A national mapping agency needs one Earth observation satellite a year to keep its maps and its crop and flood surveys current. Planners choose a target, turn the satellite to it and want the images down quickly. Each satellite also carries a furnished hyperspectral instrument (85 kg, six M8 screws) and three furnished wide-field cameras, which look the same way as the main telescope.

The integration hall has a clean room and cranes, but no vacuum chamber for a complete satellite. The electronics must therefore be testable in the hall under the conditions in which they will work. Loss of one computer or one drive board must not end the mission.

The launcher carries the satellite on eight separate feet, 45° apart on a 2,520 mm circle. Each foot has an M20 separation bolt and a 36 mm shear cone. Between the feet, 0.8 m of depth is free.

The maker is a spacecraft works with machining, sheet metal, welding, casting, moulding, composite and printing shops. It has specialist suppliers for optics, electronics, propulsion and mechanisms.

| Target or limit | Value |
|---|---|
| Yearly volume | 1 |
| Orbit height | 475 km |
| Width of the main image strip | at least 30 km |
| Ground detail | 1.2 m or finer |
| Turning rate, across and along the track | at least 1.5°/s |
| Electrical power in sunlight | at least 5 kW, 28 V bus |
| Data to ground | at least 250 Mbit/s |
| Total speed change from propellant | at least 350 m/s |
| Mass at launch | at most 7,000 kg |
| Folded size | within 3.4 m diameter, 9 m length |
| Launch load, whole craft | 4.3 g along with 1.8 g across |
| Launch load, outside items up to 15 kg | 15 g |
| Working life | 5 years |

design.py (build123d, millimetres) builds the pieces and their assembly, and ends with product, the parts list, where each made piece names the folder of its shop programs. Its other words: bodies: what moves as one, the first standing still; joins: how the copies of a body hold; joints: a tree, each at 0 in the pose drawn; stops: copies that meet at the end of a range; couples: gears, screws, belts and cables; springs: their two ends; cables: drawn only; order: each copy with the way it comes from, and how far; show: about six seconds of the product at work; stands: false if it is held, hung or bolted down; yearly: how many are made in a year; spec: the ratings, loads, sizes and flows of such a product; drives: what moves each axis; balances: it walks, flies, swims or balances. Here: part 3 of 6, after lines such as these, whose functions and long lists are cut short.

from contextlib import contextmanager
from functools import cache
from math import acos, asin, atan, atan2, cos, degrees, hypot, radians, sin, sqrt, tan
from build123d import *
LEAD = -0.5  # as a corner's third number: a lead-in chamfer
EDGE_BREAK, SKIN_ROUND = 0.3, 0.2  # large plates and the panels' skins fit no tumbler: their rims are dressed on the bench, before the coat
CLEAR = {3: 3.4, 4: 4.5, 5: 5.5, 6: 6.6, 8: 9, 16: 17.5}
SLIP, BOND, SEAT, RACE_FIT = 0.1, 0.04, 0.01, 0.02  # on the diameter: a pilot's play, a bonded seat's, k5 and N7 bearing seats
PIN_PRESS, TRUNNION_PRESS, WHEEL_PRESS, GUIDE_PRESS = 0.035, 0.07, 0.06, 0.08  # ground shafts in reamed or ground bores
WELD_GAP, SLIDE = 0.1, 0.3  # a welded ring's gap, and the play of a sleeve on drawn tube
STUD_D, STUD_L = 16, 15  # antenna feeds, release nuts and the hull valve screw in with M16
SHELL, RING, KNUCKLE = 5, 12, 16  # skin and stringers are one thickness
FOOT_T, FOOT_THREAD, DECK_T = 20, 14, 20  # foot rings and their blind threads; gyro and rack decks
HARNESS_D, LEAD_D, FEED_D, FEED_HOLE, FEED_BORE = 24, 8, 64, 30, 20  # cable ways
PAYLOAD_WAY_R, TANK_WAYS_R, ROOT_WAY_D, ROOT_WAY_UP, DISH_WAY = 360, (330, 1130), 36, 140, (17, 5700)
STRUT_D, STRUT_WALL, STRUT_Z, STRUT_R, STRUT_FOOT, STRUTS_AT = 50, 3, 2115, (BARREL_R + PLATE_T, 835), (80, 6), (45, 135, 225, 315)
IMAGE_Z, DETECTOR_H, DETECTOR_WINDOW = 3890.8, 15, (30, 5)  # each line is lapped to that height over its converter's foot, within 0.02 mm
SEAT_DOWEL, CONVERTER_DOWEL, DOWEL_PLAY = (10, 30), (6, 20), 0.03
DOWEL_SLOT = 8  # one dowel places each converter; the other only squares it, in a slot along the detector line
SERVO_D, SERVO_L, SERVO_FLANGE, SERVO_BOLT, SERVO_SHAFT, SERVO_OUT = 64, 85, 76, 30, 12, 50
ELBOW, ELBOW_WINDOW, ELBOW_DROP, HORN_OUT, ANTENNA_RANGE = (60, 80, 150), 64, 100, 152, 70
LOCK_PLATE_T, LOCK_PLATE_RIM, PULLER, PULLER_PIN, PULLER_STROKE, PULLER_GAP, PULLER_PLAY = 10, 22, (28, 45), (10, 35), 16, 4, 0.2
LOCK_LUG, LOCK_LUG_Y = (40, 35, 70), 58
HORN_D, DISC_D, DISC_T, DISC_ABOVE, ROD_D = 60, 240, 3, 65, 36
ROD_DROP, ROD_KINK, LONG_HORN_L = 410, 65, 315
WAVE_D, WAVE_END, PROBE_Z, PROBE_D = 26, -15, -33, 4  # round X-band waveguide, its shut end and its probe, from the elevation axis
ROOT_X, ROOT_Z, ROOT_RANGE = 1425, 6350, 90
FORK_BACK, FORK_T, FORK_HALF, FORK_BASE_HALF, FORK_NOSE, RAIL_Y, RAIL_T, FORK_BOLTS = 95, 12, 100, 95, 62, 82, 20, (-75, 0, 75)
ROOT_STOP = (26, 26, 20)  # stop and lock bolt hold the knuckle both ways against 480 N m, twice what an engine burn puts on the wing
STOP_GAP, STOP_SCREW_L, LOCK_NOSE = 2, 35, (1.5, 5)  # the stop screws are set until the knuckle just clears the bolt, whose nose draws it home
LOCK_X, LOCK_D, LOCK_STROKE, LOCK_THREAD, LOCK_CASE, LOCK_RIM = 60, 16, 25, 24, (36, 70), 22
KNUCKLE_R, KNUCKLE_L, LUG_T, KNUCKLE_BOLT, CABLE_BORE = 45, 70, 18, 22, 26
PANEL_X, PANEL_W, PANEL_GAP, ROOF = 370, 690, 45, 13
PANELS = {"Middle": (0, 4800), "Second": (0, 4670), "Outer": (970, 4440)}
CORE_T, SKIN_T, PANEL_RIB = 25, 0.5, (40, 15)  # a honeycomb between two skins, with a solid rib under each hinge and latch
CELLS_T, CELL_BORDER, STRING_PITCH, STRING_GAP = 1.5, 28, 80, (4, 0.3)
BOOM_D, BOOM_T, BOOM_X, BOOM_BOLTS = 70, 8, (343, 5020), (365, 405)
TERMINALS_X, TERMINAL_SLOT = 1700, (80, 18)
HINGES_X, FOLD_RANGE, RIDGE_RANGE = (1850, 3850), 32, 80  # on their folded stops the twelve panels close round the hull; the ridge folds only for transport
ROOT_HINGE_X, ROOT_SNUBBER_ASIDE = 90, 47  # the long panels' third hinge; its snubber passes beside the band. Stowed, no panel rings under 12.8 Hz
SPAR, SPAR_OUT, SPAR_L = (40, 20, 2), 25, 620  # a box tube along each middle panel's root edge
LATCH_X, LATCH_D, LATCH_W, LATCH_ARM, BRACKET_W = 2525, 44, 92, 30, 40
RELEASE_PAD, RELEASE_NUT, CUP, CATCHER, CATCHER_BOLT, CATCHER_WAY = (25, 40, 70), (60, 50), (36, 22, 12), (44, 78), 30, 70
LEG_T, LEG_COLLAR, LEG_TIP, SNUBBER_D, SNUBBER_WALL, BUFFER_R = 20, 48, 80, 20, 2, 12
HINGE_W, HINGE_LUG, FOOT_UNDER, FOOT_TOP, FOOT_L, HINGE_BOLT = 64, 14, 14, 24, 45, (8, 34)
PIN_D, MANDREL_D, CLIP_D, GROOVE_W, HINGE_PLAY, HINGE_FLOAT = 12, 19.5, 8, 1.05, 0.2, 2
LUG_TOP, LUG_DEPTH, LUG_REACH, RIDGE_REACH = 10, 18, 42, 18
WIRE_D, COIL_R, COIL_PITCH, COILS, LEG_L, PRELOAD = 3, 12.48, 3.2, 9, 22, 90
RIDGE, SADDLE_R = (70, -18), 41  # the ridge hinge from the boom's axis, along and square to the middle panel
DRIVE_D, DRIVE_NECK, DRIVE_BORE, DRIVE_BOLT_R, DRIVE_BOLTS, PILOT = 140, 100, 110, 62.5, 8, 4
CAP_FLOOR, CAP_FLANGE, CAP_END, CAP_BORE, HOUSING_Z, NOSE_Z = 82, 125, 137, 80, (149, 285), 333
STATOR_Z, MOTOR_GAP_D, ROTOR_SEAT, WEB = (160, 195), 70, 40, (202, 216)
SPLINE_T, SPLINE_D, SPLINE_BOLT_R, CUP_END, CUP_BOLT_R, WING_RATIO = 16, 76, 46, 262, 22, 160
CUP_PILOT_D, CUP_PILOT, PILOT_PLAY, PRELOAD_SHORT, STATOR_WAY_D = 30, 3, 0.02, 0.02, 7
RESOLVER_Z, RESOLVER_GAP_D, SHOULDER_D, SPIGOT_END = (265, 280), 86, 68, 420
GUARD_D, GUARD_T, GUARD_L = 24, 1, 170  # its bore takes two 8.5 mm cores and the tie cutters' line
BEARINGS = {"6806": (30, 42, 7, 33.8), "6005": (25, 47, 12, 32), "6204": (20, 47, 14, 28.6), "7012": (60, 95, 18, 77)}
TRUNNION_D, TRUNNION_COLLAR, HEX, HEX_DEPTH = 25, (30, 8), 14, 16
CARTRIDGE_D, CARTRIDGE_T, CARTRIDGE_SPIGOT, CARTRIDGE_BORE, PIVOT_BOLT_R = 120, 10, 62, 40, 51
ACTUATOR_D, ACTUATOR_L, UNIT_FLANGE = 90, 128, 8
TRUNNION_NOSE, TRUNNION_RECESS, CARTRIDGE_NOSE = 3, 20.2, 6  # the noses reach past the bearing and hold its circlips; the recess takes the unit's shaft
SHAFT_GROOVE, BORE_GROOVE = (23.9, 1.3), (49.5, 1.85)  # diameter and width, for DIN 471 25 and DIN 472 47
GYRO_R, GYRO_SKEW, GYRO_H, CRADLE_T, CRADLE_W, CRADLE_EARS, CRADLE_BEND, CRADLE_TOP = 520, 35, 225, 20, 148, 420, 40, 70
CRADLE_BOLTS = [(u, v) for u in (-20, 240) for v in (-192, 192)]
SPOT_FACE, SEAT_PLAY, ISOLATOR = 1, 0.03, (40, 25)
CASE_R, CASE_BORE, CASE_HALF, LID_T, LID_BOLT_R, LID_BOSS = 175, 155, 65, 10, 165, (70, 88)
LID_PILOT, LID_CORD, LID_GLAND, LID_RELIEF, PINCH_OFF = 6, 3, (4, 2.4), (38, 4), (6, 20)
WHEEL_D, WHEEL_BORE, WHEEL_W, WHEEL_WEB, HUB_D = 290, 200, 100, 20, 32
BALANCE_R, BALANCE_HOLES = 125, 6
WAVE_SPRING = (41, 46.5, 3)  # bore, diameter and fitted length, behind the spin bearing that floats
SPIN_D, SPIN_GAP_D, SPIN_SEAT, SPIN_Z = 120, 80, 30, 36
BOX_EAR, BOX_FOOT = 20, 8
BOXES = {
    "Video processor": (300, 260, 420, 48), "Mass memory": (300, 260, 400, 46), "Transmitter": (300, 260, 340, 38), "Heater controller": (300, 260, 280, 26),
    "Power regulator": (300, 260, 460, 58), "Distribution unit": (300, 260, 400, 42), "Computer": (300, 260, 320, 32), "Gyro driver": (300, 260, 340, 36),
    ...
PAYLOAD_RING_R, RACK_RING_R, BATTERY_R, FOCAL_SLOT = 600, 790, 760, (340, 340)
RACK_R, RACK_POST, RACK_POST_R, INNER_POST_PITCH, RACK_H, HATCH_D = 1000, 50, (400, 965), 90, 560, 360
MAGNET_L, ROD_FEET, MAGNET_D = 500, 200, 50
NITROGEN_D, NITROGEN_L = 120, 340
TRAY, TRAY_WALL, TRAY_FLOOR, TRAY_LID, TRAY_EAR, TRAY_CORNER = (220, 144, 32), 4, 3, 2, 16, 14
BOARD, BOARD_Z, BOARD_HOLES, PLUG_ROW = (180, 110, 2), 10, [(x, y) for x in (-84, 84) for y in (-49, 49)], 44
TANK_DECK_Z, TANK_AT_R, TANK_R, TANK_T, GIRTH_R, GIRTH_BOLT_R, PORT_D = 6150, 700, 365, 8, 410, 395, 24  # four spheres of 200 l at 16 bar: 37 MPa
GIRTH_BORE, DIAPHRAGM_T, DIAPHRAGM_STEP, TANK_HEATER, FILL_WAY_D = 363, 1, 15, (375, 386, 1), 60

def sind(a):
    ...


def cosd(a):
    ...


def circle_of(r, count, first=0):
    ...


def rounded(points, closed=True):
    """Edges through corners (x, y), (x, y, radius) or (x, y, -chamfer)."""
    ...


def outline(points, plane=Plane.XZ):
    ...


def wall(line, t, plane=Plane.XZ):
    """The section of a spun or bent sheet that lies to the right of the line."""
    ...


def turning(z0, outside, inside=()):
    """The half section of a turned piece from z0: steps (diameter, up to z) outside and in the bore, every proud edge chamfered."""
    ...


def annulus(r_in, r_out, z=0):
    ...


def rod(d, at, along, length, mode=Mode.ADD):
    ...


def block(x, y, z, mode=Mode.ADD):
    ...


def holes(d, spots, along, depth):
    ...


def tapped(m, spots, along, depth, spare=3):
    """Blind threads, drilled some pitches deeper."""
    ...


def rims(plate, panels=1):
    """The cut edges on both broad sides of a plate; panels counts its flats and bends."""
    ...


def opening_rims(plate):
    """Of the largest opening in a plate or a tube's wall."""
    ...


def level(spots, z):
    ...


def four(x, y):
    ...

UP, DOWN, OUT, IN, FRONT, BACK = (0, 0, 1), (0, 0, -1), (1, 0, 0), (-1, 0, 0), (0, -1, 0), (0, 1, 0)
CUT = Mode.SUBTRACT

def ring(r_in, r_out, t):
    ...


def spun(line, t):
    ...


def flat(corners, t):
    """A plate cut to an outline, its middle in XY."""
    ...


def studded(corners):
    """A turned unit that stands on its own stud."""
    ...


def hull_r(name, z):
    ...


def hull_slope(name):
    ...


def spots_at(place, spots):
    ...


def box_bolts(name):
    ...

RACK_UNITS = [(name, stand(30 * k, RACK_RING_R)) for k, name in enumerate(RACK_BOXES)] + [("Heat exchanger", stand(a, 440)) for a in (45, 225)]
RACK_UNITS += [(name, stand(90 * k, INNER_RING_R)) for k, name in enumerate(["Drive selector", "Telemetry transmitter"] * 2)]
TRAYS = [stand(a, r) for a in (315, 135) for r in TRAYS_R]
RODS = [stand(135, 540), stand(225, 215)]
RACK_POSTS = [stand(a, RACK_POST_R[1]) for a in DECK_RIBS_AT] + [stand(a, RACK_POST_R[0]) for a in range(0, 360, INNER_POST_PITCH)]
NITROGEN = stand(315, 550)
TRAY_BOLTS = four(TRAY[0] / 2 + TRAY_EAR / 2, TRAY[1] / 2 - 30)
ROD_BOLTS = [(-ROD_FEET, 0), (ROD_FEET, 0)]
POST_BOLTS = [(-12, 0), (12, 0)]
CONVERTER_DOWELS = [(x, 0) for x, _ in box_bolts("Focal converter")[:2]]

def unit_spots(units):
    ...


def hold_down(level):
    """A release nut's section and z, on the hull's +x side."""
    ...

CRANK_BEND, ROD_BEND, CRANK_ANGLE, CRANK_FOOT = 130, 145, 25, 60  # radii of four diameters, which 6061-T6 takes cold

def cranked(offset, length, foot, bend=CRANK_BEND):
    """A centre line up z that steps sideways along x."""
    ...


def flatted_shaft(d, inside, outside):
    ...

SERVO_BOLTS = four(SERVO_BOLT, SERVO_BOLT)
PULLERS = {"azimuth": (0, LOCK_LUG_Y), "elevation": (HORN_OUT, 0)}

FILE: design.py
LOCK_FACE = SERVO_L + 2 - PULLER[1] - PULLER_GAP  # of lug and hub, over the elbow's top
STUB_TOP = ELBOW_DROP + LOCK_FACE


def make_lock_plate():
    """Welded under the mount; it carries the first servo and both pin pullers."""
    half, rim = SERVO_FLANGE / 2 + 7, LOCK_PLATE_RIM
    with BuildPart() as part:
        extrude(outline([(-half, -half, 10), (half, -half, 10), (HORN_OUT + rim, -rim, 15), (HORN_OUT + rim, rim, 15), (rim, LOCK_LUG_Y + rim, 15), (-half, LOCK_LUG_Y + rim, 25)], Plane.XY), LOCK_PLATE_T)
        holes(HARNESS_D, [(0, 0, 0)], UP, LOCK_PLATE_T)
        holes(4, level(SERVO_BOLTS, 0), UP, LOCK_PLATE_T)
        holes(STUD_D, level(PULLERS.values(), 0), UP, LOCK_PLATE_T)
    return part.part


def make_pin_puller():
    (d, length), (pin, guide) = PULLER, PULLER_PIN
    with BuildPart() as part:
        revolve(turning(-LOCK_PLATE_T, [(STUD_D, 0), (d, length)], [(0, length - guide - SLIP), (pin + 0.04, length)]), Axis.Z)
    return part.part


def make_puller_pin():
    (_, end), (d, length) = PULLER, PULLER_PIN
    with BuildPart() as part:
        revolve(outline([(0, end - length), (d / 2, end - length), (d / 2, end, -1.5), (0, end)]), Axis.Z)
    return part.part


def pin_seat(at):
    holes(PULLER_PIN[0] + PULLER_PLAY, [at], DOWN, PULLER_STROKE)


def make_lock_lug():
    with BuildPart() as part:
        Box(*LOCK_LUG, align=(Align.CENTER, Align.MIN, Align.MAX))
        pin_seat((0, LOCK_LUG_Y - ELBOW[1] / 2, 0))
    return part.part


def make_antenna_servo():
    with BuildPart() as part:
        with BuildSketch():
            RectangleRounded(SERVO_FLANGE, SERVO_FLANGE, 8)
        extrude(amount=6)
        rod(SERVO_D, (0, 0, 0), UP, SERVO_L)
        holes(CLEAR[4], level(SERVO_BOLTS, 0), UP, 6)
        holes(SERVO_SHAFT + 0.1, [(0, 0, SERVO_L)], DOWN, 30)
    return part.part


def make_servo_shaft():
    return flatted_shaft(SERVO_SHAFT, 29.9, SERVO_OUT)


def make_antenna_elbow():
    w, d, h = ELBOW
    with BuildPart() as part:
        Box(w, d, h, align=(Align.CENTER, Align.CENTER, Align.MAX))
        holes(SERVO_SHAFT, [(0, 0, 0)], DOWN, ELBOW_WINDOW)
        holes(HARNESS_D, [(0, -d / 2, -ELBOW_WINDOW)], BACK, d)  # cable way
        holes(6, [(-w / 2, 0, -20)], OUT, w / 2)
        tapped(4, [(w / 2, y, z - ELBOW_DROP) for y, z in SERVO_BOLTS], IN, 10)
    return part.part


def make_horn():
    r, stub, mouth = HORN_D / 2, ROD_D / 2, -45
    with BuildPart() as part:
        revolve(outline([(0, WAVE_END), (WAVE_D / 2, WAVE_END), (WAVE_D / 2, mouth, LEAD), (stub, mouth), (r, mouth + 7), (r, DISC_ABOVE, LEAD), (stub, DISC_ABOVE),
                         (stub, STUB_TOP, -3), (0, STUB_TOP)]), Axis.Z)
        pin_seat((0, 0, STUB_TOP))
        holes(SERVO_SHAFT, [(-r, 0, 0)], OUT, HORN_D)
        holes(6, [(0, -r, 0)], BACK, r)
        holes(PROBE_D, [(r, 0, PROBE_Z)], IN, r)
    return part.part


def make_antenna_disc():
    return ring((ROD_D + SLIDE) / 2, DISC_D / 2, DISC_T)


ROD_L = ROD_DROP + WAVE_END
ROD_LINE = cranked(ROD_KINK, ROD_L, 55, ROD_BEND)


def make_rod_hub():
    with BuildPart() as part:
        rod(ROD_D, (0, 0, WAVE_END), UP, STUB_TOP - WAVE_END)
        holes(SERVO_SHAFT, [(-ROD_D / 2, 0, 0)], OUT, ROD_D)
        holes(6, [(0, -ROD_D / 2, 0)], BACK, ROD_D / 2)
        pin_seat((0, 0, STUB_TOP))
    return part.part


def make_antenna_rod():
    """A tube, which is the waveguide."""
    with BuildPart() as part:
        sweep(annulus(WAVE_D / 2, ROD_D / 2), Plane.XZ * Wire(rounded(ROD_LINE, closed=False)))
        holes(PROBE_D, [(ROD_D / 2, 0, WAVE_END - PROBE_Z)], IN, ROD_D / 2)
    return part.part


def make_long_horn():
    """A dielectric taper, plugged into the waveguide's mouth."""
    plug = (WAVE_D - SLIDE) / 2
    with BuildPart() as part:
        revolve(outline([(0, -40), (plug, -40, LEAD), (plug, 0), (36, 0, LEAD), (36, 40), (14, LONG_HORN_L, -2), (0, LONG_HORN_L)]), Axis.Z)
    return part.part


# ======== Solar panels and their hinges

def ridge(side):
    """The ridge hinge on one side of the boom, in the plane of its middle panel."""
    return Rot(-side * ROOF, 0, 0) * Pos(0, side * RIDGE[0], RIDGE[1])


HINGES = {name: (*HINGES_X, ROOT_HINGE_X) if x0 < ROOT_HINGE_X else HINGES_X for name, (x0, _) in PANELS.items()}
RIBS_X, PANEL_T = {name: (*hinges, LATCH_X) for name, hinges in HINGES.items()}, CORE_T + 2 * SKIN_T
EDGE_ROW, RIDGE_ROW = PANEL_W / 2 + PANEL_GAP / 2 - HINGE_BOLT[1], HINGE_BOLT[1] - PANEL_W / 2
BOLT_ROWS = {"Middle": (RIDGE_ROW, EDGE_ROW), "Second": (-EDGE_ROW, EDGE_ROW), "Outer": (-EDGE_ROW, EDGE_ROW)}
SECOND_STOWED = Pos(ROOT_X, 0) * Rot(0, ROOT_RANGE, 0) * ridge(1) * Pos(0, PANEL_W + PANEL_GAP / 2) * Rot(-FOLD_RANGE, 0, 0) * Pos(0, (PANEL_W + PANEL_GAP) / 2, FOOT_TOP)
SNUBBER_Y, WRAP_R = round(SECOND_STOWED.inverse().position.Y), -SECOND_STOWED.inverse().position.Z  # where a second panel's back faces the hull's axis, and how far off
SNUBBERS = {"Short snubber": hull_r("cone", ROOT_Z - PANEL_X - HINGES_X[0]), "Long snubber": STRUT_R[1] + STRUT_FOOT[1],  # they land on the cone, on the struts' feet and over the service frame
            "Root snubber": sqrt(hull_r("service", ROOT_Z - PANEL_X - ROOT_HINGE_X) ** 2 - ROOT_SNUBBER_ASIDE ** 2)}
SNUBBER_SPOTS = [*((x, SNUBBER_Y) for x in HINGES_X), (ROOT_HINGE_X, SNUBBER_Y - ROOT_SNUBBER_ASIDE)]


def panel_outline(name):
    x0, x1 = PANELS[name]
    with BuildSketch() as sketch:
        with Locations(((x0 + x1) / 2, 0)):
            RectangleRounded(x1 - x0, PANEL_W, 10)
        with Locations((TERMINALS_X, 0)):
            SlotOverall(*TERMINAL_SLOT, mode=CUT)
    return sketch.sketch


def panel_core(name):  # its cells are left out
    with BuildPart() as part:
        extrude(panel_outline(name), CORE_T)
        for x in RIBS_X[name]:
            block((x - PANEL_RIB[0] / 2 - SLIDE, x + PANEL_RIB[0] / 2 + SLIDE), (-PANEL_W, PANEL_W), (0, PANEL_RIB[1]), mode=CUT)
    return part.part


def make_middle_core():
    return panel_core("Middle")


def make_second_core():
    return panel_core("Second")


def make_outer_core():
    return panel_core("Outer")


def make_panel_rib():
    w, t = PANEL_RIB
    with BuildPart() as part:
        Box(w, PANEL_W, t, align=(Align.CENTER, Align.CENTER, Align.MIN))
        holes(6, [(way * HINGE_BOLT[0], y, 0) for way in (-1, 1) for y in (-EDGE_ROW, RIDGE_ROW, EDGE_ROW)], UP, t)
        holes(SNUBBER_D + SLIDE, [(0, y, 0) for _, y in SNUBBER_SPOTS[1:]], UP, t)
    return part.part


def panel_skin(name):
    """Front and back are alike; the front's holes vent the core."""
    with BuildPart() as part:
        extrude(panel_outline(name), SKIN_T / 2, both=True)
        fillet(rims(part), SKIN_ROUND)
        holes(CLEAR[6], [(x + way * HINGE_BOLT[0], y, -SKIN_T) for x in RIBS_X[name] for way in (-1, 1) for y in BOLT_ROWS[name]], UP, 2 * SKIN_T)
        if name == "Second":
            holes(SNUBBER_D + 2, level(SNUBBER_SPOTS, -SKIN_T), UP, 2 * SKIN_T)
    return part.part


def make_middle_skin():
    return panel_skin("Middle")


def make_second_skin():
    return panel_skin("Second")


def make_outer_skin():
    return panel_skin("Outer")


def snubber_length(name):
    return round(WRAP_R - SNUBBERS[name] - BUFFER_R + SKIN_T + PANEL_RIB[1])


def snubber(name):
    return ring(SNUBBER_D / 2 - SNUBBER_WALL, SNUBBER_D / 2, snubber_length(name))


def make_short_snubber():
    return snubber("Short snubber")


def make_long_snubber():
    return snubber("Long snubber")


def make_root_snubber():
    return snubber("Root snubber")


def make_root_spar():
    w, h, t = SPAR
    with BuildPart() as part:
        with BuildSketch(Plane.XZ):
            Rectangle(w, h)
            Rectangle(w - 2 * t, h - 2 * t, mode=CUT)
        extrude(amount=SPAR_L / 2, both=True)
        chamfer(part.faces().filter_by(Plane.XZ).edges(), EDGE_BREAK)
    return part.part


def make_buffer():
    plug = (SNUBBER_D - SLIP) / 2 - SNUBBER_WALL
    with BuildPart() as part:
        revolve(outline([(0, -15), (plug, -15, -1), (plug, 0), (BUFFER_R, 0), (BUFFER_R, BUFFER_R, BUFFER_R - 2), (0, BUFFER_R)]), Axis.Z)
    return part.part


def cell_blanket(name):
    """Strings of cells across the panel, on one backing."""
    x0, x1 = PANELS[name]
    length, width = x1 - x0 - 2 * CELL_BORDER, PANEL_W - 2 * CELL_BORDER
    strings = round(length / STRING_PITCH)
    with BuildPart() as part:
        with BuildSketch():
            with Locations(((x0 + x1) / 2, 0)):
                RectangleRounded(length, width, 30)
        extrude(amount=CELLS_T)
        with Locations(((x0 + x1) / 2, 0, CELLS_T)):
            with GridLocations(length / strings, 0, strings - 1, 1):
                Box(STRING_GAP[0], PANEL_W, 2 * STRING_GAP[1], mode=CUT)
    return part.part


def make_middle_cells():
    return cell_blanket("Middle")


def make_second_cells():
    return cell_blanket("Second")


def make_outer_cells():
    return cell_blanket("Outer")


LUG_X = HINGE_W / 2 - HINGE_LUG


def hinge_lug(swing, reach):
    """Across the pin. Its flat back, so far out, lands under the other half's foot at the end of the swing."""
    back = [(-FOOT_UNDER * sind(swing) - s * cosd(swing), FOOT_UNDER * cosd(swing) - s * sind(swing)) for s in (5, reach)]
    return [(0, LUG_TOP, 3.5), (-7, LUG_TOP), *back, (back[1][0] + 4, -LUG_DEPTH), (6, -LUG_DEPTH, 4), (FOOT_UNDER, FOOT_UNDER, 3.5)]


FOLD_LUG, RIDGE_LUG = hinge_lug(FOLD_RANGE, LUG_REACH), hinge_lug(RIDGE_RANGE, RIDGE_REACH)


def hinge_half(kink, lug):
    """Pin along x. The foot's inner face butts against the other half's when the wing is open."""
    lean = tan(radians(kink / 2))
    foot = [(FOOT_L, FOOT_UNDER), (FOOT_L, FOOT_TOP), (FOOT_TOP * lean, FOOT_TOP)]
    with BuildPart() as part:
        extrude(outline([*foot, (FOOT_UNDER * lean, FOOT_UNDER)], Plane.YZ), HINGE_W / 2, both=True)
        extrude(outline([*foot, (LUG_TOP * lean, *lug[0][1:]), *lug[1:]], Plane.YZ.offset(LUG_X)), HINGE_LUG)
        holes(PIN_D, [(LUG_X, 0, 0)], OUT, HINGE_LUG)
        holes(CLEAR[6], [(way * HINGE_BOLT[0], HINGE_BOLT[1], FOOT_TOP) for way in (-1, 1)], DOWN, FOOT_TOP - FOOT_UNDER)
    return part.part


def make_hinge_half():
    return hinge_half(0, FOLD_LUG)


def make_kinked_hinge_half():
    return hinge_half(ROOF, FOLD_LUG)


def make_ridge_hinge_half():
    return hinge_half(0, RIDGE_LUG)


def hinge_pin(play):
    """Its journal is coated with PTFE, and leaves so much end play each way."""
    journal, groove = PIN_D - 0.06, -HINGE_W / 2 - play
    with BuildPart() as part:
        revolve(turning(groove - 4, [(journal, play - LUG_X), (MANDREL_D, LUG_X), (PIN_D + PIN_PRESS, HINGE_W / 2)]), Axis.Z)
        extrude(annulus(CLIP_D / 2, PIN_D, groove), -GROOVE_W, mode=CUT)
    return part.part


PINS = {"Hinge pin": HINGE_PLAY, "Floating hinge pin": HINGE_FLOAT}
FOLD_PINS = ("Hinge pin", "Floating hinge pin", "Floating hinge pin")


def make_hinge_pin():
    return hinge_pin(HINGE_PLAY)


def make_floating_hinge_pin():
    return hinge_pin(HINGE_FLOAT)


COIL_HALF = COILS * COIL_PITCH / 2


def hinge_spring(kink):  # the coils are drawn as a ring
    with BuildPart() as part:
        rod(2 * COIL_R + WIRE_D - 0.1, (-COIL_HALF - WIRE_D / 2 - 0.05, 0, 0), OUT, 2 * COIL_HALF + WIRE_D + 0.1)
        holes(2 * COIL_R - WIRE_D - 0.1, [(-HINGE_W, 0, 0)], OUT, 2 * HINGE_W)
        rod(WIRE_D, (-COIL_HALF, 0, COIL_R), FRONT, LEG_L)
        rod(WIRE_D, (COIL_HALF, -COIL_R * sind(kink), COIL_R * cosd(kink)), (0, cosd(kink), sind(kink)), LEG_L)
    return part.part


def make_hinge_spring():
    return hinge_spring(0)


def make_kinked_hinge_spring():
    return hinge_spring(ROOF)


LATCH_PIN = 20


def make_latch_case():
    """On the hinge line, with a foot like a hinge half's."""
    half, gap = LATCH_W / 2, LATCH_ARM / 2 + 1
    with BuildPart() as part:
        rod(LATCH_D, (-half, 0, 0), OUT, LATCH_W)
        block((-half, half), (-FOOT_L, 0), (FOOT_UNDER, FOOT_TOP))
        block((-gap, gap), (-FOOT_TOP, FOOT_TOP), (-FOOT_TOP, FOOT_TOP), mode=CUT)
        holes(LATCH_PIN + SLIP, [(6 - half, 0, 0)], OUT, LATCH_W - 12)
        holes(CLEAR[6], [(way * HINGE_BOLT[0], -HINGE_BOLT[1], FOOT_TOP) for way in (-1, 1)], DOWN, FOOT_TOP - FOOT_UNDER)
    return part.part


def make_latch_arm():
    with BuildPart() as part:
        rod(LATCH_D, (-LATCH_ARM / 2, 0, 0), OUT, LATCH_ARM)
        rod(LATCH_PIN, (6.1 - LATCH_W / 2, 0, 0), OUT, LATCH_W - 12.2)
        block((-LATCH_ARM / 2, LATCH_ARM / 2), (0, FOOT_L), (FOOT_UNDER, FOOT_TOP))
        holes(CLEAR[6], [(way * HINGE_BOLT[0], HINGE_BOLT[1], FOOT_TOP) for way in (-1, 1)], DOWN, FOOT_TOP - FOOT_UNDER)
    return part.part


def across(side, points):
    """Corners about a ridge hinge, as seen along the boom."""
    return [(*tuple((ridge(side) * Pos(0, side * y, z)).position)[1:], *r) for y, z, *r in points]


def make_latch_bracket():
    """It carries the ridge fold's latch, whose case is turned a quarter."""
    with BuildPart() as part:
        with BuildSketch(Plane.YZ) as body:
            Circle(SADDLE_R)
            add(outline(across(1, [(-RIDGE[0], -RIDGE[1]), (-FOOT_TOP, -FOOT_TOP), (-FOOT_TOP, -FOOT_L), (-FOOT_L, -FOOT_L), (-RIDGE[0] - 20, -RIDGE[1] - 30)]), Plane.XY))
            fillet([v for v in body.vertices() if abs(hypot(v.X, v.Y) - SADDLE_R) < 0.01], 6.5)
        extrude(amount=BRACKET_W / 2, both=True)
        holes(BOOM_D + SLIDE, [(-BRACKET_W / 2, 0, 0)], OUT, BRACKET_W)
        tapped(6, [(ridge(1) * Pos(way * HINGE_BOLT[0], -FOOT_TOP, -HINGE_BOLT[1])).position for way in (-1, 1)], -ridge(1).y_axis.direction, 13)
    return part.part


def make_boom_saddle():
    """One side is a hinge half; the other a seat for the fixed middle panel."""
    with BuildPart() as part:
        with BuildSketch(Plane.YZ) as body:
            Circle(SADDLE_R)
            for side, end, top in ((1, 0, FOOT_TOP - 1), (-1, FOOT_L, FOOT_TOP)):
                add(outline(across(side, [(-RIDGE[0], FOOT_UNDER), (end, FOOT_UNDER), (end, top), (-RIDGE[0], top)]), Plane.XY))
            fillet([v for v in body.vertices() if abs(hypot(v.X, v.Y) - SADDLE_R) < 0.01], 6.5)
        extrude(amount=HINGE_W / 2, both=True)
        lug = [(-20, FOOT_UNDER), (-20, FOOT_TOP - 1), (0, FOOT_TOP - 1), *((-y, *rest) for y, *rest in RIDGE_LUG)]
        extrude(outline(across(1, lug), Plane.YZ.offset(-LUG_X)), -HINGE_LUG)
        holes(BOOM_D + SLIDE, [(-HINGE_W / 2, 0, 0)], OUT, HINGE_W)
        holes(PIN_D, [(ridge(1) * Pos(-LUG_X, 0, 0)).position], IN, HINGE_LUG)
        holes(CLEAR[6], [(ridge(-1) * Pos(way * HINGE_BOLT[0], -HINGE_BOLT[1], FOOT_UNDER)).position for way in (-1, 1)], ridge(-1).z_axis.direction, FOOT_TOP - FOOT_UNDER)
    return part.part


HARNESS_X = PANEL_X + TERMINALS_X

def make_boom():
    with BuildPart() as part:
        rod(BOOM_D, (BOOM_X[0], 0, 0), OUT, BOOM_X[1] - BOOM_X[0])
        holes(BOOM_D - 2 * BOOM_T, [(BOOM_X[0], 0, 0)], OUT, BOOM_X[1])
        chamfer(part.edges().filter_by(GeomType.CIRCLE), EDGE_BREAK)
        holes(CLEAR[6], [(x, 0, -BOOM_D / 2) for x in BOOM_BOLTS], UP, BOOM_D)
        holes(FEED_HOLE, [(HARNESS_X, 0, -BOOM_D / 2)], UP, BOOM_D / 2)
        chamfer(opening_rims(part), EDGE_BREAK)
    return part.part


def make_boom_cap():  # with a vent
    return ring(LEAD_D / 2, BOOM_D / 2, BOOM_T)


# ======== Launch hold-downs: cone and cup take the side load, the bolt the pull; each bolt is drawn as in orbit, shot back into its catcher

CATCHER_BOLTS = [(0, -CATCHER_BOLT), (0, CATCHER_BOLT)]


def nut_seat(level):
    """The face of a release pad on the hull's +x side, its z looking outward."""
    section, z = hold_down(level)
    return Pos(hull_r(section, z) + RELEASE_PAD[0], 0, z) * Rot(0, 90, 0)


def leg_length(level):
    return ROOT_X - nut_seat(level).position.X - RELEASE_NUT[1] - SLIDE - CATCHER[1]


def release_pad(level):
    """Its back is sawn to the shell's slope."""
    t, w, h = RELEASE_PAD
    with BuildPart() as part:
        Box(h, w, 2 * t, align=(Align.CENTER, Align.CENTER, Align.MAX))
        split(bisect_by=Plane((0, 0, -t), z_dir=(hull_slope(hold_down(level)[0]), 0, 1)))
        holes(STUD_D, [(0, 0, 0)], DOWN, 2 * t)
    return part.part


def make_high_release_pad():
    return release_pad("high")


def make_low_release_pad():
    return release_pad("low")


def make_release_nut():
    (d, h), (mouth, bottom, deep) = RELEASE_NUT, CUP
    return studded([(d / 2, 0), (d / 2, h, -2), (mouth / 2, h), (bottom / 2, h - deep), (6, h - deep), (6, 15), (0, 15)])


def make_bolt_catcher():
    (d, h), (mouth, bottom, deep) = CATCHER, CUP
    with BuildPart() as part:
        revolve(outline([(0, 0), (d / 2, 0), (d / 2, h, -1), (mouth / 2, h), (bottom / 2, h + deep), (6, h + deep), (6, h), (0, h)]), Axis.Z)
        block((-LEG_T / 2, LEG_T / 2), (-LEG_TIP / 2, LEG_TIP / 2), (0, BOX_FOOT))
        holes(CLEAR[8], level(CATCHER_BOLTS, 0), UP, BOX_FOOT)
    return part.part


def boom_leg(level):
    """Across the boom, hanging along -y."""
    tip, r = -leg_length(level), LEG_COLLAR
    with BuildPart() as part:
        add(flat([(-LEG_TIP / 2, tip), (LEG_TIP / 2, tip), (r, r, r - 4), (-r, r, r - 4)], LEG_T))
        chamfer(rims(part), EDGE_BREAK)
        holes(BOOM_D + SLIDE, [(0, 0, -LEG_T / 2)], UP, LEG_T)
        tapped(8, [(y, tip, 0) for _, y in CATCHER_BOLTS], BACK, 20)
    return part.part


def make_high_boom_leg():
    return boom_leg("high")


def make_low_boom_leg():
    return boom_leg("low")


# ======== Wing drive, along z from the root hinge: frameless stepper, strain wave gear, resolver, hollow shaft

DRIVE_SPOTS, SPLINE_SPOTS, CUP_SPOTS = circle_of(DRIVE_BOLT_R, DRIVE_BOLTS, 180 / DRIVE_BOLTS), circle_of(SPLINE_BOLT_R, 12), circle_of(CUP_BOLT_R, 8)
ROTOR_D, ROTOR_RACE, ROTOR_W, _ = BEARINGS["6806"]
OUTPUT_D, OUTPUT_RACE, OUTPUT_W, _ = BEARINGS["7012"]
REAR_BEARING, NOSE_START = HOUSING_Z[0] + PILOT - ROTOR_W, HOUSING_Z[1] - PILOT
SHAFT_END = NOSE_START - CUP_PILOT


def make_drive_cap():
    with BuildPart() as part:
        revolve(turning(KNUCKLE_L, [(DRIVE_NECK, CAP_FLANGE), (DRIVE_D, CAP_END)], [(CABLE_BORE, CAP_FLOOR), (CAP_BORE, CAP_END)]), Axis.Z)
        holes(CLEAR[5], level(DRIVE_SPOTS, CAP_END), DOWN, CAP_END - CAP_FLANGE)
        holes(CLEAR[8], level(four(KNUCKLE_BOLT, KNUCKLE_BOLT), KNUCKLE_L), UP, CAP_FLOOR - KNUCKLE_L)
    return part.part


def make_motor_shield():
    end = HOUSING_Z[0] + PILOT
    with BuildPart() as part:
        revolve(turning(CAP_END - PILOT, [(CAP_BORE - SLIP, CAP_END), (DRIVE_D, HOUSING_Z[0]), (DRIVE_BORE - SLIP, end)], [(ROTOR_RACE - 5, REAR_BEARING), (ROTOR_RACE - RACE_FIT, end)]), Axis.Z)
        holes(CLEAR[5], level(DRIVE_SPOTS, CAP_END), UP, HOUSING_Z[0] - CAP_END)
    return part.part


def make_drive_housing():
    z0, z1 = HOUSING_Z
    with BuildPart() as part:
        revolve(turning(z0, [(DRIVE_D, z1)], [(DRIVE_BORE, STATOR_Z[1]), (DRIVE_BORE - 8, WEB[0]), (ROTOR_RACE - RACE_FIT, WEB[0] + ROTOR_W), (ROTOR_RACE - 5, WEB[1]), (DRIVE_BORE, z1)]), Axis.Z)
        tapped(5, level(DRIVE_SPOTS, z0), UP, 14)
        tapped(5, level(DRIVE_SPOTS, z1), DOWN, 14)
        holes(5, level(SPLINE_SPOTS, WEB[1]), DOWN, WEB[1] - WEB[0])
        holes(STATOR_WAY_D, [(DRIVE_D / 2, 0, z - STATOR_WAY_D / 2) for z, _ in (STATOR_Z, RESOLVER_Z)], IN, DRIVE_D / 2)  # beside each stator's end turns
    return part.part


def make_drive_nose():
    with BuildPart() as part:
        revolve(turning(NOSE_START, [(DRIVE_BORE - SLIP, HOUSING_Z[1]), (DRIVE_D, NOSE_Z)],
                        [(OUTPUT_RACE - RACE_FIT, NOSE_START + OUTPUT_W), (OUTPUT_RACE - 8, NOSE_Z - OUTPUT_W), (OUTPUT_RACE - RACE_FIT, NOSE_Z)]), Axis.Z)
        holes(CLEAR[5], level(DRIVE_SPOTS, NOSE_Z), DOWN, NOSE_Z - HOUSING_Z[1])
    return part.part


def make_rotor_shaft():
    end, land = WEB[1] + SPLINE_T - 1, ROTOR_D + 3
    with BuildPart() as part:
        revolve(turning(REAR_BEARING, [(ROTOR_D + SEAT, REAR_BEARING + ROTOR_W), (land, STATOR_Z[0] - 3), (ROTOR_SEAT + 6, STATOR_Z[0]), (ROTOR_SEAT - BOND, STATOR_Z[1]),
                                       (land, WEB[0]), (ROTOR_D + SEAT, end)], [(GUARD_D + 1, end)]), Axis.Z)
    return part.part


def make_output_shaft():
    spigot = BOOM_D - 2 * BOOM_T - 0.3
    with BuildPart() as part:
        revolve(turning(SHAFT_END, [(OUTPUT_D + SEAT, NOSE_Z), (SHOULDER_D, NOSE_Z + 1), (DRIVE_NECK, BOOM_X[0]), (spigot, SPIGOT_END)], [(GUARD_D + SLIP, SPIGOT_END)]), Axis.Z)  # the flange is the labyrinth
        tapped(8, level(CUP_SPOTS, SHAFT_END), UP, 16)
        holes(6, [(0, -BOOM_D / 2, z) for z in BOOM_BOLTS], BACK, BOOM_D)
    return part.part


def make_preload_ring():
    """It centres the flexspline on the shaft's journal, and stays 0.5 mm off the shaft's end, so that its rim clamps the bearings."""
    floor = SHAFT_END - 0.5
    with BuildPart() as part:
        revolve(turning(CUP_END - CUP_PILOT, [(CUP_PILOT_D - PILOT_PLAY, CUP_END), (SHOULDER_D - BOND, NOSE_START)], [(GUARD_D + 1, floor), (OUTPUT_D + SEAT + PILOT_PLAY, NOSE_START)]), Axis.Z)
        holes(CLEAR[8], level(CUP_SPOTS, CUP_END), UP, floor - CUP_END)
    return part.part


def make_bearing_spacer():
    """Ground at fitting to 0.02 mm less than the nose's shoulder, which is the pair's preload."""
    return ring((OUTPUT_D + SLIP) / 2, SHOULDER_D / 2, NOSE_Z - NOSE_START - 2 * OUTPUT_W - PRELOAD_SHORT)


def make_cable_guard():
    return ring(GUARD_D / 2 - GUARD_T, GUARD_D / 2, GUARD_L)


def make_wing_stator():
    return ring(MOTOR_GAP_D / 2 + 0.3, DRIVE_BORE / 2 - 0.02, STATOR_Z[1] - STATOR_Z[0])


def make_wing_rotor():
    return ring(ROTOR_SEAT / 2, MOTOR_GAP_D / 2, STATOR_Z[1] - STATOR_Z[0])


def make_circular_spline():
    with BuildPart() as part:
        extrude(annulus(SPLINE_D / 2, DRIVE_BORE / 2 - 0.02), SPLINE_T)
        holes(CLEAR[5], level(SPLINE_SPOTS, 0), UP, SPLINE_T)
    return part.part


def make_flexspline():
    length = CUP_END - WEB[1] - 1
    with BuildPart() as part:
        extrude(annulus(CUP_PILOT_D / 2, SPLINE_D / 2 - 0.2), length)
        holes(SPLINE_D - 2.4, [(0, 0, 0)], UP, length - 6)
        holes(CLEAR[8], level(CUP_SPOTS, 0), UP, length)
    return part.part


def make_wave_generator():
    return ring(ROTOR_D / 2 + 0.02, SPLINE_D / 2 - 1.4, SPLINE_T - 2)


def make_resolver_stator():
    return ring(RESOLVER_GAP_D / 2 + 0.5, DRIVE_BORE / 2 - 0.02, RESOLVER_Z[1] - RESOLVER_Z[0])


def make_resolver_rotor():
    return ring(SHOULDER_D / 2, RESOLVER_GAP_D / 2, RESOLVER_Z[1] - RESOLVER_Z[0])


# ======== Root fork, and the pivot that it shares with the gyros

PIVOT_SPOTS = circle_of(PIVOT_BOLT_R, 4, 45)
CHEEK_Y = KNUCKLE_R + TRUNNION_COLLAR[1]
RAIL_FACE = ROOT_X - FORK_BACK - FORK_T
LOCK_AT = (LOCK_X, -KNUCKLE_R - (LOCK_D + SLIP) / 2)  # the bolt slides under the knuckle's nose


def make_knuckle():
    r = KNUCKLE_R
    with BuildPart() as part:
        extrude(outline([(KNUCKLE_L, -r), (KNUCKLE_L, r), (-r, r, r), (-r, -r, r)]), r, both=True)
        extrude(outline([(-2 * r, LUG_T - r), (r, LUG_T - r, 9), (r, r - LUG_T, 9), (-2 * r, r - LUG_T)], Plane.XY), r, both=True, mode=CUT)
        holes(TRUNNION_D, [(0, -r, 0)], BACK, 2 * r)
        holes(HARNESS_D, [(KNUCKLE_L, 0, 0)], IN, KNUCKLE_L - r)
        tapped(8, [(KNUCKLE_L, y, z) for y, z in four(KNUCKLE_BOLT, KNUCKLE_BOLT)], IN, 15)
    return part.part


STOP_TOP = KNUCKLE_R + STOP_GAP + ROOT_STOP[2]


def make_root_stop():
    with BuildPart() as part:
        Box(*ROOT_STOP)
        holes(8, [(0, 0, -ROOT_STOP[2] / 2)], UP, ROOT_STOP[2])
    return part.part


def cheek_blank(lock):
    x, y = LOCK_AT
    with BuildPart() as part:
        extrude(outline([(-FORK_BACK, -FORK_HALF), (-FORK_BACK + 20, -FORK_HALF), (x + LOCK_RIM, y - LOCK_RIM, LOCK_RIM), (x + LOCK_RIM, 0, 40), (FORK_NOSE, STOP_TOP, 3),
                         (0, STOP_TOP), (-FORK_BACK + 20, FORK_HALF), (-FORK_BACK, FORK_HALF)], Plane.XY), FORK_T)
        holes(CARTRIDGE_SPIGOT - 8, [(0, 0, 0)], UP, FORK_T)
        holes(6, level(PIVOT_SPOTS, 0), UP, FORK_T)
        if lock:
            holes(LOCK_THREAD, [(x, y, 0)], UP, FORK_T)
    return part.part


def cheek(lock):
    """The two are bored in line, spot-faced outside and drilled after welding."""
    with BuildPart() as part:
        add(cheek_blank(lock))
        holes(CARTRIDGE_SPIGOT + SEAT_PLAY, [(0, 0, 0)], UP, FORK_T)
        holes(CARTRIDGE_D + 2, [(0, 0, 0 if lock else FORK_T - SPOT_FACE)], UP, SPOT_FACE)
    return part.part


def make_fork_cheek():
    return cheek(False)


def make_lock_cheek():
    return cheek(True)


def make_cartridge_shim():
    """Lapped at fitting, to the fork as measured: the two centre the knuckle and leave its bearings 0.05 mm of end play."""
    with BuildPart() as part:
        extrude(annulus(CARTRIDGE_SPIGOT / 2 + 0.5, CARTRIDGE_D / 2), SPOT_FACE)
        holes(CLEAR[6], level(PIVOT_SPOTS, 0), UP, SPOT_FACE)
    return part.part


def make_root_lock():
    d, length = LOCK_CASE
    with BuildPart() as part:
        revolve(turning(-FORK_T, [(LOCK_THREAD, 0), (d, length)], [(LOCK_D + 0.04, length - 20), (0, length)]), Axis.Z)
    return part.part


def make_root_lock_bolt():
    end = LOCK_CASE[1] - 20 - SLIP
    with BuildPart() as part:
        revolve(outline([(0, -FORK_T), (LOCK_D / 2 - LOCK_NOSE[0], -FORK_T), (LOCK_D / 2, LOCK_NOSE[1] - FORK_T), (LOCK_D / 2, end), (0, end)]), Axis.Z)
    return part.part


def make_fork_base():
    with BuildPart() as part:
        with BuildSketch():
            RectangleRounded(2 * FORK_HALF + 10, 2 * FORK_BASE_HALF, 8)
            Circle(ROOT_WAY_D / 2 + 6, mode=CUT)
        extrude(amount=FORK_T)
        holes(CLEAR[8], [(z, y, 0) for z in FORK_BOLTS for y in (-RAIL_Y, RAIL_Y)], UP, FORK_T)
    return part.part


RAIL_MITRE = degrees(asin(RAIL_Y / hull_r("service", ROOT_Z)))
RAIL_BEVEL, RAIL_BACK = degrees(atan(hull_slope("service") / cosd(RAIL_MITRE))), hull_r("service", ROOT_Z) * cosd(RAIL_MITRE) - RAIL_FACE


def fork_rail(side):
    """Its back is sawn tangent to the drum."""
    with BuildPart() as part:
        Box(-2 * RAIL_BACK, RAIL_T, 2 * FORK_HALF, align=(Align.MAX, Align.CENTER, Align.CENTER))
        split(bisect_by=Plane((RAIL_BACK, 0, 0), z_dir=(1, side * tan(radians(RAIL_MITRE)), -tan(radians(RAIL_BEVEL)))))
        tapped(8, [(0, 0, z) for z in FORK_BOLTS], IN, 15)
    return part.part


def make_fork_rail_left():
    return fork_rail(1)


def make_fork_rail_right():
    return fork_rail(-1)


def make_trunnion():
    collar, reach = TRUNNION_COLLAR[1], TRUNNION_COLLAR[1] + FORK_T
    (groove_d, groove_w), journal, end = SHAFT_GROOVE, TRUNNION_D + SEAT, reach + TRUNNION_NOSE
    with BuildPart() as part:
        revolve(turning(-LUG_T, [(TRUNNION_D + TRUNNION_PRESS, 0), (TRUNNION_COLLAR[0], collar), (journal, reach), (groove_d, reach + groove_w), (journal, end)],
                        [(HEX, reach), (TRUNNION_RECESS, end)]), Axis.Z)
        with BuildSketch():
            RegularPolygon(HEX / 2, 6, major_radius=False)
        extrude(amount=reach + LUG_T, both=True, mode=CUT)
    return part.part


def make_bearing_cartridge():
    (groove_d, groove_w), seat = BORE_GROOVE, BEARINGS["6005"][1] - RACE_FIT
    with BuildPart() as part:
        revolve(turning(-FORK_T - CARTRIDGE_NOSE, [(CARTRIDGE_SPIGOT, 0), (CARTRIDGE_D, CARTRIDGE_T)],
                        [(seat, -FORK_T - groove_w), (groove_d, -FORK_T), (seat, 0), (CARTRIDGE_BORE, CARTRIDGE_T)]), Axis.Z)
        holes(CLEAR[6], level(PIVOT_SPOTS, 0), UP, CARTRIDGE_T)
    return part.part


def pivot_unit(d, length):
    with BuildPart() as part:
        revolve(turning(-3, [(CARTRIDGE_BORE - SLIP, 0), (CARTRIDGE_D, UNIT_FLANGE), (d, length - 20), (d - 16, length)], [(20.1, 30), (0, length)]), Axis.Z)
        holes(CLEAR[6], level(PIVOT_SPOTS, 0), UP, UNIT_FLANGE)
    return part.part


def pivot_shaft():
    with BuildPart() as part:
        rod(20, (0, 0, -CARTRIDGE_T), UP, CARTRIDGE_T + 29.9)
        with BuildSketch():
            RegularPolygon(HEX / 2 - 0.03, 6, major_radius=False)
        extrude(amount=-CARTRIDGE_T - HEX_DEPTH)
    return part.part


def make_gimbal_actuator():
    return pivot_unit(ACTUATOR_D, ACTUATOR_L)


def make_gimbal_output():
    return pivot_shaft()


def make_root_actuator():
    return pivot_unit(ACTUATOR_D, ACTUATOR_L)


def make_root_output():
    return pivot_shaft()


def make_slip_ring():
    return pivot_unit(70, 56)


def make_slip_ring_rotor():
    return pivot_shaft()


def make_root_resolver():
    return pivot_unit(76, 36)


def make_root_resolver_shaft():
    return pivot_shaft()


# ======== Control moment gyro: gimbal along x, rotor along z

CRADLE_X = CASE_R + TRUNNION_COLLAR[1] + SPOT_FACE
GIMBAL = Pos(0, 0, GYRO_H) * Rot(0, -GYRO_SKEW, 0)
LID_SPOTS = circle_of(LID_BOLT_R, 4, 45)
SPIN_BORE, SPIN_RACE, SPIN_W, _ = BEARINGS["6204"]
LID_FACE = CASE_HALF - LID_PILOT
SPIN_SEATS = (LID_FACE + 2 + WAVE_SPRING[2], LID_FACE + 2)  # the lower bearing lies on its lid's floor, the upper one under a wave spring
LID_FLOOR = SPIN_SEATS[0] + SPIN_W
CRADLE_SEATS = [GIMBAL * Pos(way * CRADLE_X, 0) * Rot(0, way * 90, 0) for way in (-1, 1)]


def cradle_line():
    def flange(x, h):
        return x * cosd(GYRO_SKEW) - h * sind(GYRO_SKEW), GYRO_H + x * sind(GYRO_SKEW) + h * cosd(GYRO_SKEW)

    def root(x):
        return *flange(x, (CRADLE_T - GYRO_H - x * sind(GYRO_SKEW)) / cosd(GYRO_SKEW)), CRADLE_BEND
    return [flange(-CRADLE_X, CRADLE_TOP), root(-CRADLE_X), root(CRADLE_X), flange(CRADLE_X, CRADLE_TOP)]


def cradle_blank():
    with BuildPart() as part:
        extrude(wall(cradle_line(), CRADLE_T), CRADLE_W / 2, both=True)
        block((CRADLE_BOLTS[0][0] - 20, CRADLE_BOLTS[-1][0] + 20), (-CRADLE_EARS / 2, CRADLE_EARS / 2), (0, CRADLE_T))
        holes(CLEAR[8], level(CRADLE_BOLTS, 0), UP, CRADLE_T)
        for seat in CRADLE_SEATS:
            holes(CARTRIDGE_SPIGOT - 8, [seat.position], seat.z_axis.direction, CRADLE_T)
            holes(6, spots_at(seat, PIVOT_SPOTS), seat.z_axis.direction, CRADLE_T)
    return part.part


def make_gyro_cradle():
    """Its two seats are bored in line and counterbored after bending. The short cheek locates the gimbal both ways, by its bearing's circlips; the long one floats, as a leaf."""
    with BuildPart() as part:
        add(cradle_blank())
        for seat in CRADLE_SEATS:
            holes(CARTRIDGE_SPIGOT + SEAT_PLAY, [seat.position], seat.z_axis.direction, CRADLE_T)
            holes(CARTRIDGE_D + 2, [(seat * Pos(0, 0, FORK_T - SPOT_FACE)).position], seat.z_axis.direction, CRADLE_T)
    return part.part


def make_gyro_isolator():
    d, h = ISOLATOR
    with BuildPart() as part:
        revolve(turning(-12, [(8, 0), (d, 4), (d - 8, h - 4), (d, h)], [(0, h - 16), (8, h)]), Axis.Z)
    return part.part


def make_gyro_case():
    """Pumped out through its pinch-off tube. O-rings seal the lids, and the bonded hexagons the trunnions."""
    gland_d, deep = 2 * (CASE_BORE + LID_GLAND[0]), LID_GLAND[1]
    with BuildPart() as part:
        revolve(turning(-CASE_HALF, [(2 * CASE_R, CASE_HALF)], [(gland_d, deep - CASE_HALF), (2 * CASE_BORE, CASE_HALF - deep), (gland_d, CASE_HALF)]), Axis.Z)
        holes(TRUNNION_D, [(-CASE_R, 0, 0)], OUT, 2 * CASE_R)
        holes(PINCH_OFF[0], [(0, CASE_R, 0)], FRONT, CASE_R)
        tapped(6, level(LID_SPOTS, CASE_HALF), DOWN, 14)
        tapped(6, level(LID_SPOTS, -CASE_HALF), UP, 14)
    return part.part


def make_pinch_off_tube():
    d, length = PINCH_OFF
    with BuildPart() as part:
        revolve(turning(-15, [(d - BOND, length)], [(d - 2, length - 4), (0, length)]), Axis.Z)
    return part.part


def make_gyro_lid():
    (boss, top), (relief_d, relief_depth) = LID_BOSS, LID_RELIEF
    with BuildPart() as part:
        revolve(turning(LID_FACE, [(2 * CASE_BORE - SLIP, CASE_HALF), (2 * CASE_R, CASE_HALF + LID_T), (boss, top)],
                        [(SPIN_D + SLIP, LID_FACE + 2), (SPIN_RACE + RACE_FIT, LID_FLOOR), (relief_d, LID_FLOOR + relief_depth), (0, top)]), Axis.Z)
        holes(CLEAR[6], level(LID_SPOTS, CASE_HALF), UP, LID_T)
    return part.part


def make_flywheel():
    """Balanced to G0.4 on its shaft and bearings, in two planes, with grub screws cut to weight in the rim's holes."""
    with BuildPart() as part:
        revolve(turning(-WHEEL_W / 2, [(WHEEL_D, WHEEL_W / 2)], [(WHEEL_BORE, -WHEEL_WEB / 2), (HUB_D, WHEEL_WEB / 2), (WHEEL_BORE, WHEEL_W / 2)]), Axis.Z)
        for z, way in ((-WHEEL_W / 2, UP), (WHEEL_W / 2, DOWN)):
            tapped(6, level(circle_of(BALANCE_R, BALANCE_HOLES), z), way, 18)
    return part.part


def make_flywheel_shaft():
    (low, seat), land, web = SPIN_SEATS, SPIN_BORE + 6, WHEEL_WEB / 2
    with BuildPart() as part:
        revolve(turning(-low - SPIN_W, [(SPIN_BORE + SEAT, -low), (land, -2 * web), (HUB_D + 8, -web), (HUB_D + WHEEL_PRESS, SPIN_Z), (SPIN_SEAT - BOND, seat - 4), (land, seat), (SPIN_BORE + SEAT, seat + SPIN_W)]), Axis.Z)
    return part.part


def make_spin_stator():
    return ring(SPIN_GAP_D / 2 + 0.5, SPIN_D / 2, LID_FACE + 2 - SPIN_Z)


def make_spin_rotor():
    return ring(SPIN_SEAT / 2, SPIN_GAP_D / 2, LID_FACE - 2 - SPIN_Z)


# ======== Equipment rack and electronics

def make_rack_post():
    with BuildPart() as part:
        Box(RACK_POST, RACK_POST, RACK_H, align=(Align.CENTER, Align.CENTER, Align.MIN))
        tapped(8, level(POST_BOLTS, RACK_H), DOWN, 18)
        tapped(8, [(0, RACK_POST / 2, RACK_H / 2 + x) for x, _ in ROD_BOLTS], FRONT, 16)
    return part.part


def make_rack_deck():
    with BuildPart() as part:
        extrude(annulus(HATCH_D / 2, RACK_R), DECK_T)
        holes(CLEAR[8], [at for place in RACK_POSTS for at in spots_at(place, POST_BOLTS)], UP, DECK_T)
        holes(8, unit_spots(RACK_UNITS) + [at for place in (*RODS, NITROGEN) for at in spots_at(place, ROD_BOLTS)], UP, DECK_T)
        holes(6, [at for place in TRAYS for at in spots_at(place, TRAY_BOLTS)], UP, DECK_T)
    return part.part


SOCKET_D, SOCKET_H, SOCKET_PITCH = 30, 18, 60


@cache
def equipment(name):
    """A stack of milled trays on a foot plate, with a row of round sockets on its lid."""
    w, d, h, _ = BOXES[name]
    with BuildPart() as part:
        block((-w / 2 - BOX_EAR, w / 2 + BOX_EAR), (-d / 2, d / 2), (0, BOX_FOOT))
        block((-w / 2, w / 2), (-d / 2, d / 2), (0, h))
        for z in range(80, h - 30, 80):
            block((-w / 2 + 10, w / 2 - 10), (-d / 2, -d / 2 + 3), (z, z + 4), mode=CUT)
        for k in range(-2, 3):
            rod(SOCKET_D, (k * SOCKET_PITCH, 0, h), UP, SOCKET_H)
        holes(CLEAR[8], level(box_bolts(name), 0), UP, BOX_FOOT)
        if name == "Focal converter":
            slit, deep = DETECTOR_WINDOW
            block((-FOCAL_SLOT[0] / 2, FOCAL_SLOT[0] / 2), (-slit / 2, slit / 2), (0, deep), mode=CUT)  # its window lies at the slit's bottom
            holes(CONVERTER_DOWEL[0] + DOWEL_PLAY, level(CONVERTER_DOWELS[:1], 0), UP, BOX_FOOT)
            with BuildSketch():
                with Locations(CONVERTER_DOWELS[1]):
                    SlotOverall(DOWEL_SLOT, CONVERTER_DOWEL[0] + DOWEL_PLAY)
            extrude(amount=BOX_FOOT, mode=CUT)
    return part.part


def make_magnetic_rod():
    with BuildPart() as part:
        rod(MAGNET_D, (-ROD_FEET + 20, 0, MAGNET_D / 2 + 4), OUT, 2 * ROD_FEET - 40)
        block((-MAGNET_L / 2 + 30, MAGNET_L / 2 - 30), (-20, 20), (0, BOX_FOOT))
        holes(CLEAR[8], level(ROD_BOLTS, 0), UP, BOX_FOOT)
    return part.part


def make_nitrogen_bottle():
    """It makes up what the hull's seals lose."""
    with BuildPart() as part:
        rod(NITROGEN_D, (-NITROGEN_L / 2, 0, NITROGEN_D / 2 + 4), OUT, NITROGEN_L)
        fillet(part.edges().filter_by(GeomType.CIRCLE), 45)
        block((-ROD_FEET - 20, ROD_FEET + 20), (-30, 30), (0, BOX_FOOT))
        holes(CLEAR[8], level(ROD_BOLTS, 0), UP, BOX_FOOT)
    return part.part


LID_BOLTS = four(TRAY[0] / 2 - TRAY_CORNER / 2, TRAY[1] / 2 - TRAY_CORNER / 2)


def make_drive_tray():
    w, d, h = TRAY
    x, y, c = w / 2 - TRAY_WALL, d / 2 - TRAY_WALL, TRAY_CORNER - TRAY_WALL + 4
    corner = [(x, y - c, 6.5), (x - c, y - c), (x - c, y, 6.5)]
    pocket = [(sx * u, sy * v, *r) for sx, sy in four(1, 1) for u, v, *r in corner[::sx * sy]]
    with BuildPart() as part:
        block((-w / 2, w / 2), (-d / 2, d / 2), (0, h))
        block((-w / 2 - TRAY_EAR, w / 2 + TRAY_EAR), (-d / 2, d / 2), (0, 6))
        extrude(outline(pocket, Plane.XY.offset(TRAY_FLOOR)), h, mode=CUT)
        for u, v in BOARD_HOLES:
            rod(7, (u, v, 0), UP, BOARD_Z)
        holes(3, level(BOARD_HOLES, BOARD_Z), DOWN, BOARD_Z)
        tapped(4, level(LID_BOLTS, h), DOWN, 10)
        holes(CLEAR[6], level(TRAY_BOLTS, 0), UP, 6)
    return part.part


def make_drive_lid():
    with BuildPart() as part:
        with BuildSketch():
            Rectangle(*TRAY[:2])
            with Locations((0, PLUG_ROW), (0, -PLUG_ROW)):
                SlotOverall(160, 20, mode=CUT)
        extrude(amount=TRAY_LID)
        holes(CLEAR[4], level(LID_BOLTS, 0), UP, TRAY_LID)
    return part.part


def make_drive_board():
    with BuildPart() as part:
        Box(*BOARD, align=(Align.CENTER, Align.CENTER, Align.MIN))
        holes(3.2, level(BOARD_HOLES, 0), UP, BOARD[2])
    return part.part


# ======== Propulsion: helium enters each tank at its forward pole and rolls the diaphragm aft, the way that thrust settles the liquid

TANK_ARC = acos(RING / 2 / TANK_R)  # from the pole to the girth ring
TANK_LINE = [(0, 0), (TANK_R * tan(TANK_ARC / 2), 0, TANK_R), (TANK_R * sin(TANK_ARC), TANK_R - RING / 2)]
GIRTH_SPOTS = circle_of(GIRTH_BOLT_R, 4, 22.5)


def make_tank_half():
    with BuildPart() as part:
        revolve(wall(TANK_LINE, TANK_T), Axis.Z)
        holes(PORT_D, [(0, 0, -TANK_T)], UP, 2 * TANK_T)
    return part.part


def make_girth_ring():
    with BuildPart() as part:
        extrude(annulus(GIRTH_BORE, GIRTH_R), RING)
        holes(CLEAR[8], level(GIRTH_SPOTS, 0), UP, RING)
    return part.part


DIAPHRAGM_R = GIRTH_BORE - WELD_GAP - DIAPHRAGM_T
DIAPHRAGM_DEPTH = DIAPHRAGM_R * cosd(DIAPHRAGM_STEP)
DIAPHRAGM_LINE = [(0, 0), *((DIAPHRAGM_R * sind(a), DIAPHRAGM_R * (cosd(DIAPHRAGM_STEP) - cosd(a)), 20) for a in range(DIAPHRAGM_STEP, 91, DIAPHRAGM_STEP)), (DIAPHRAGM_R, DIAPHRAGM_DEPTH + RING / 2)]


def make_diaphragm():
    """Soft aluminium, welded into the girth ring; its conical steps roll over one after the other. It is drawn as it lies in a full tank."""
    return spun(DIAPHRAGM_LINE, DIAPHRAGM_T)


def make_tank_heater():
    return ring(*TANK_HEATER)
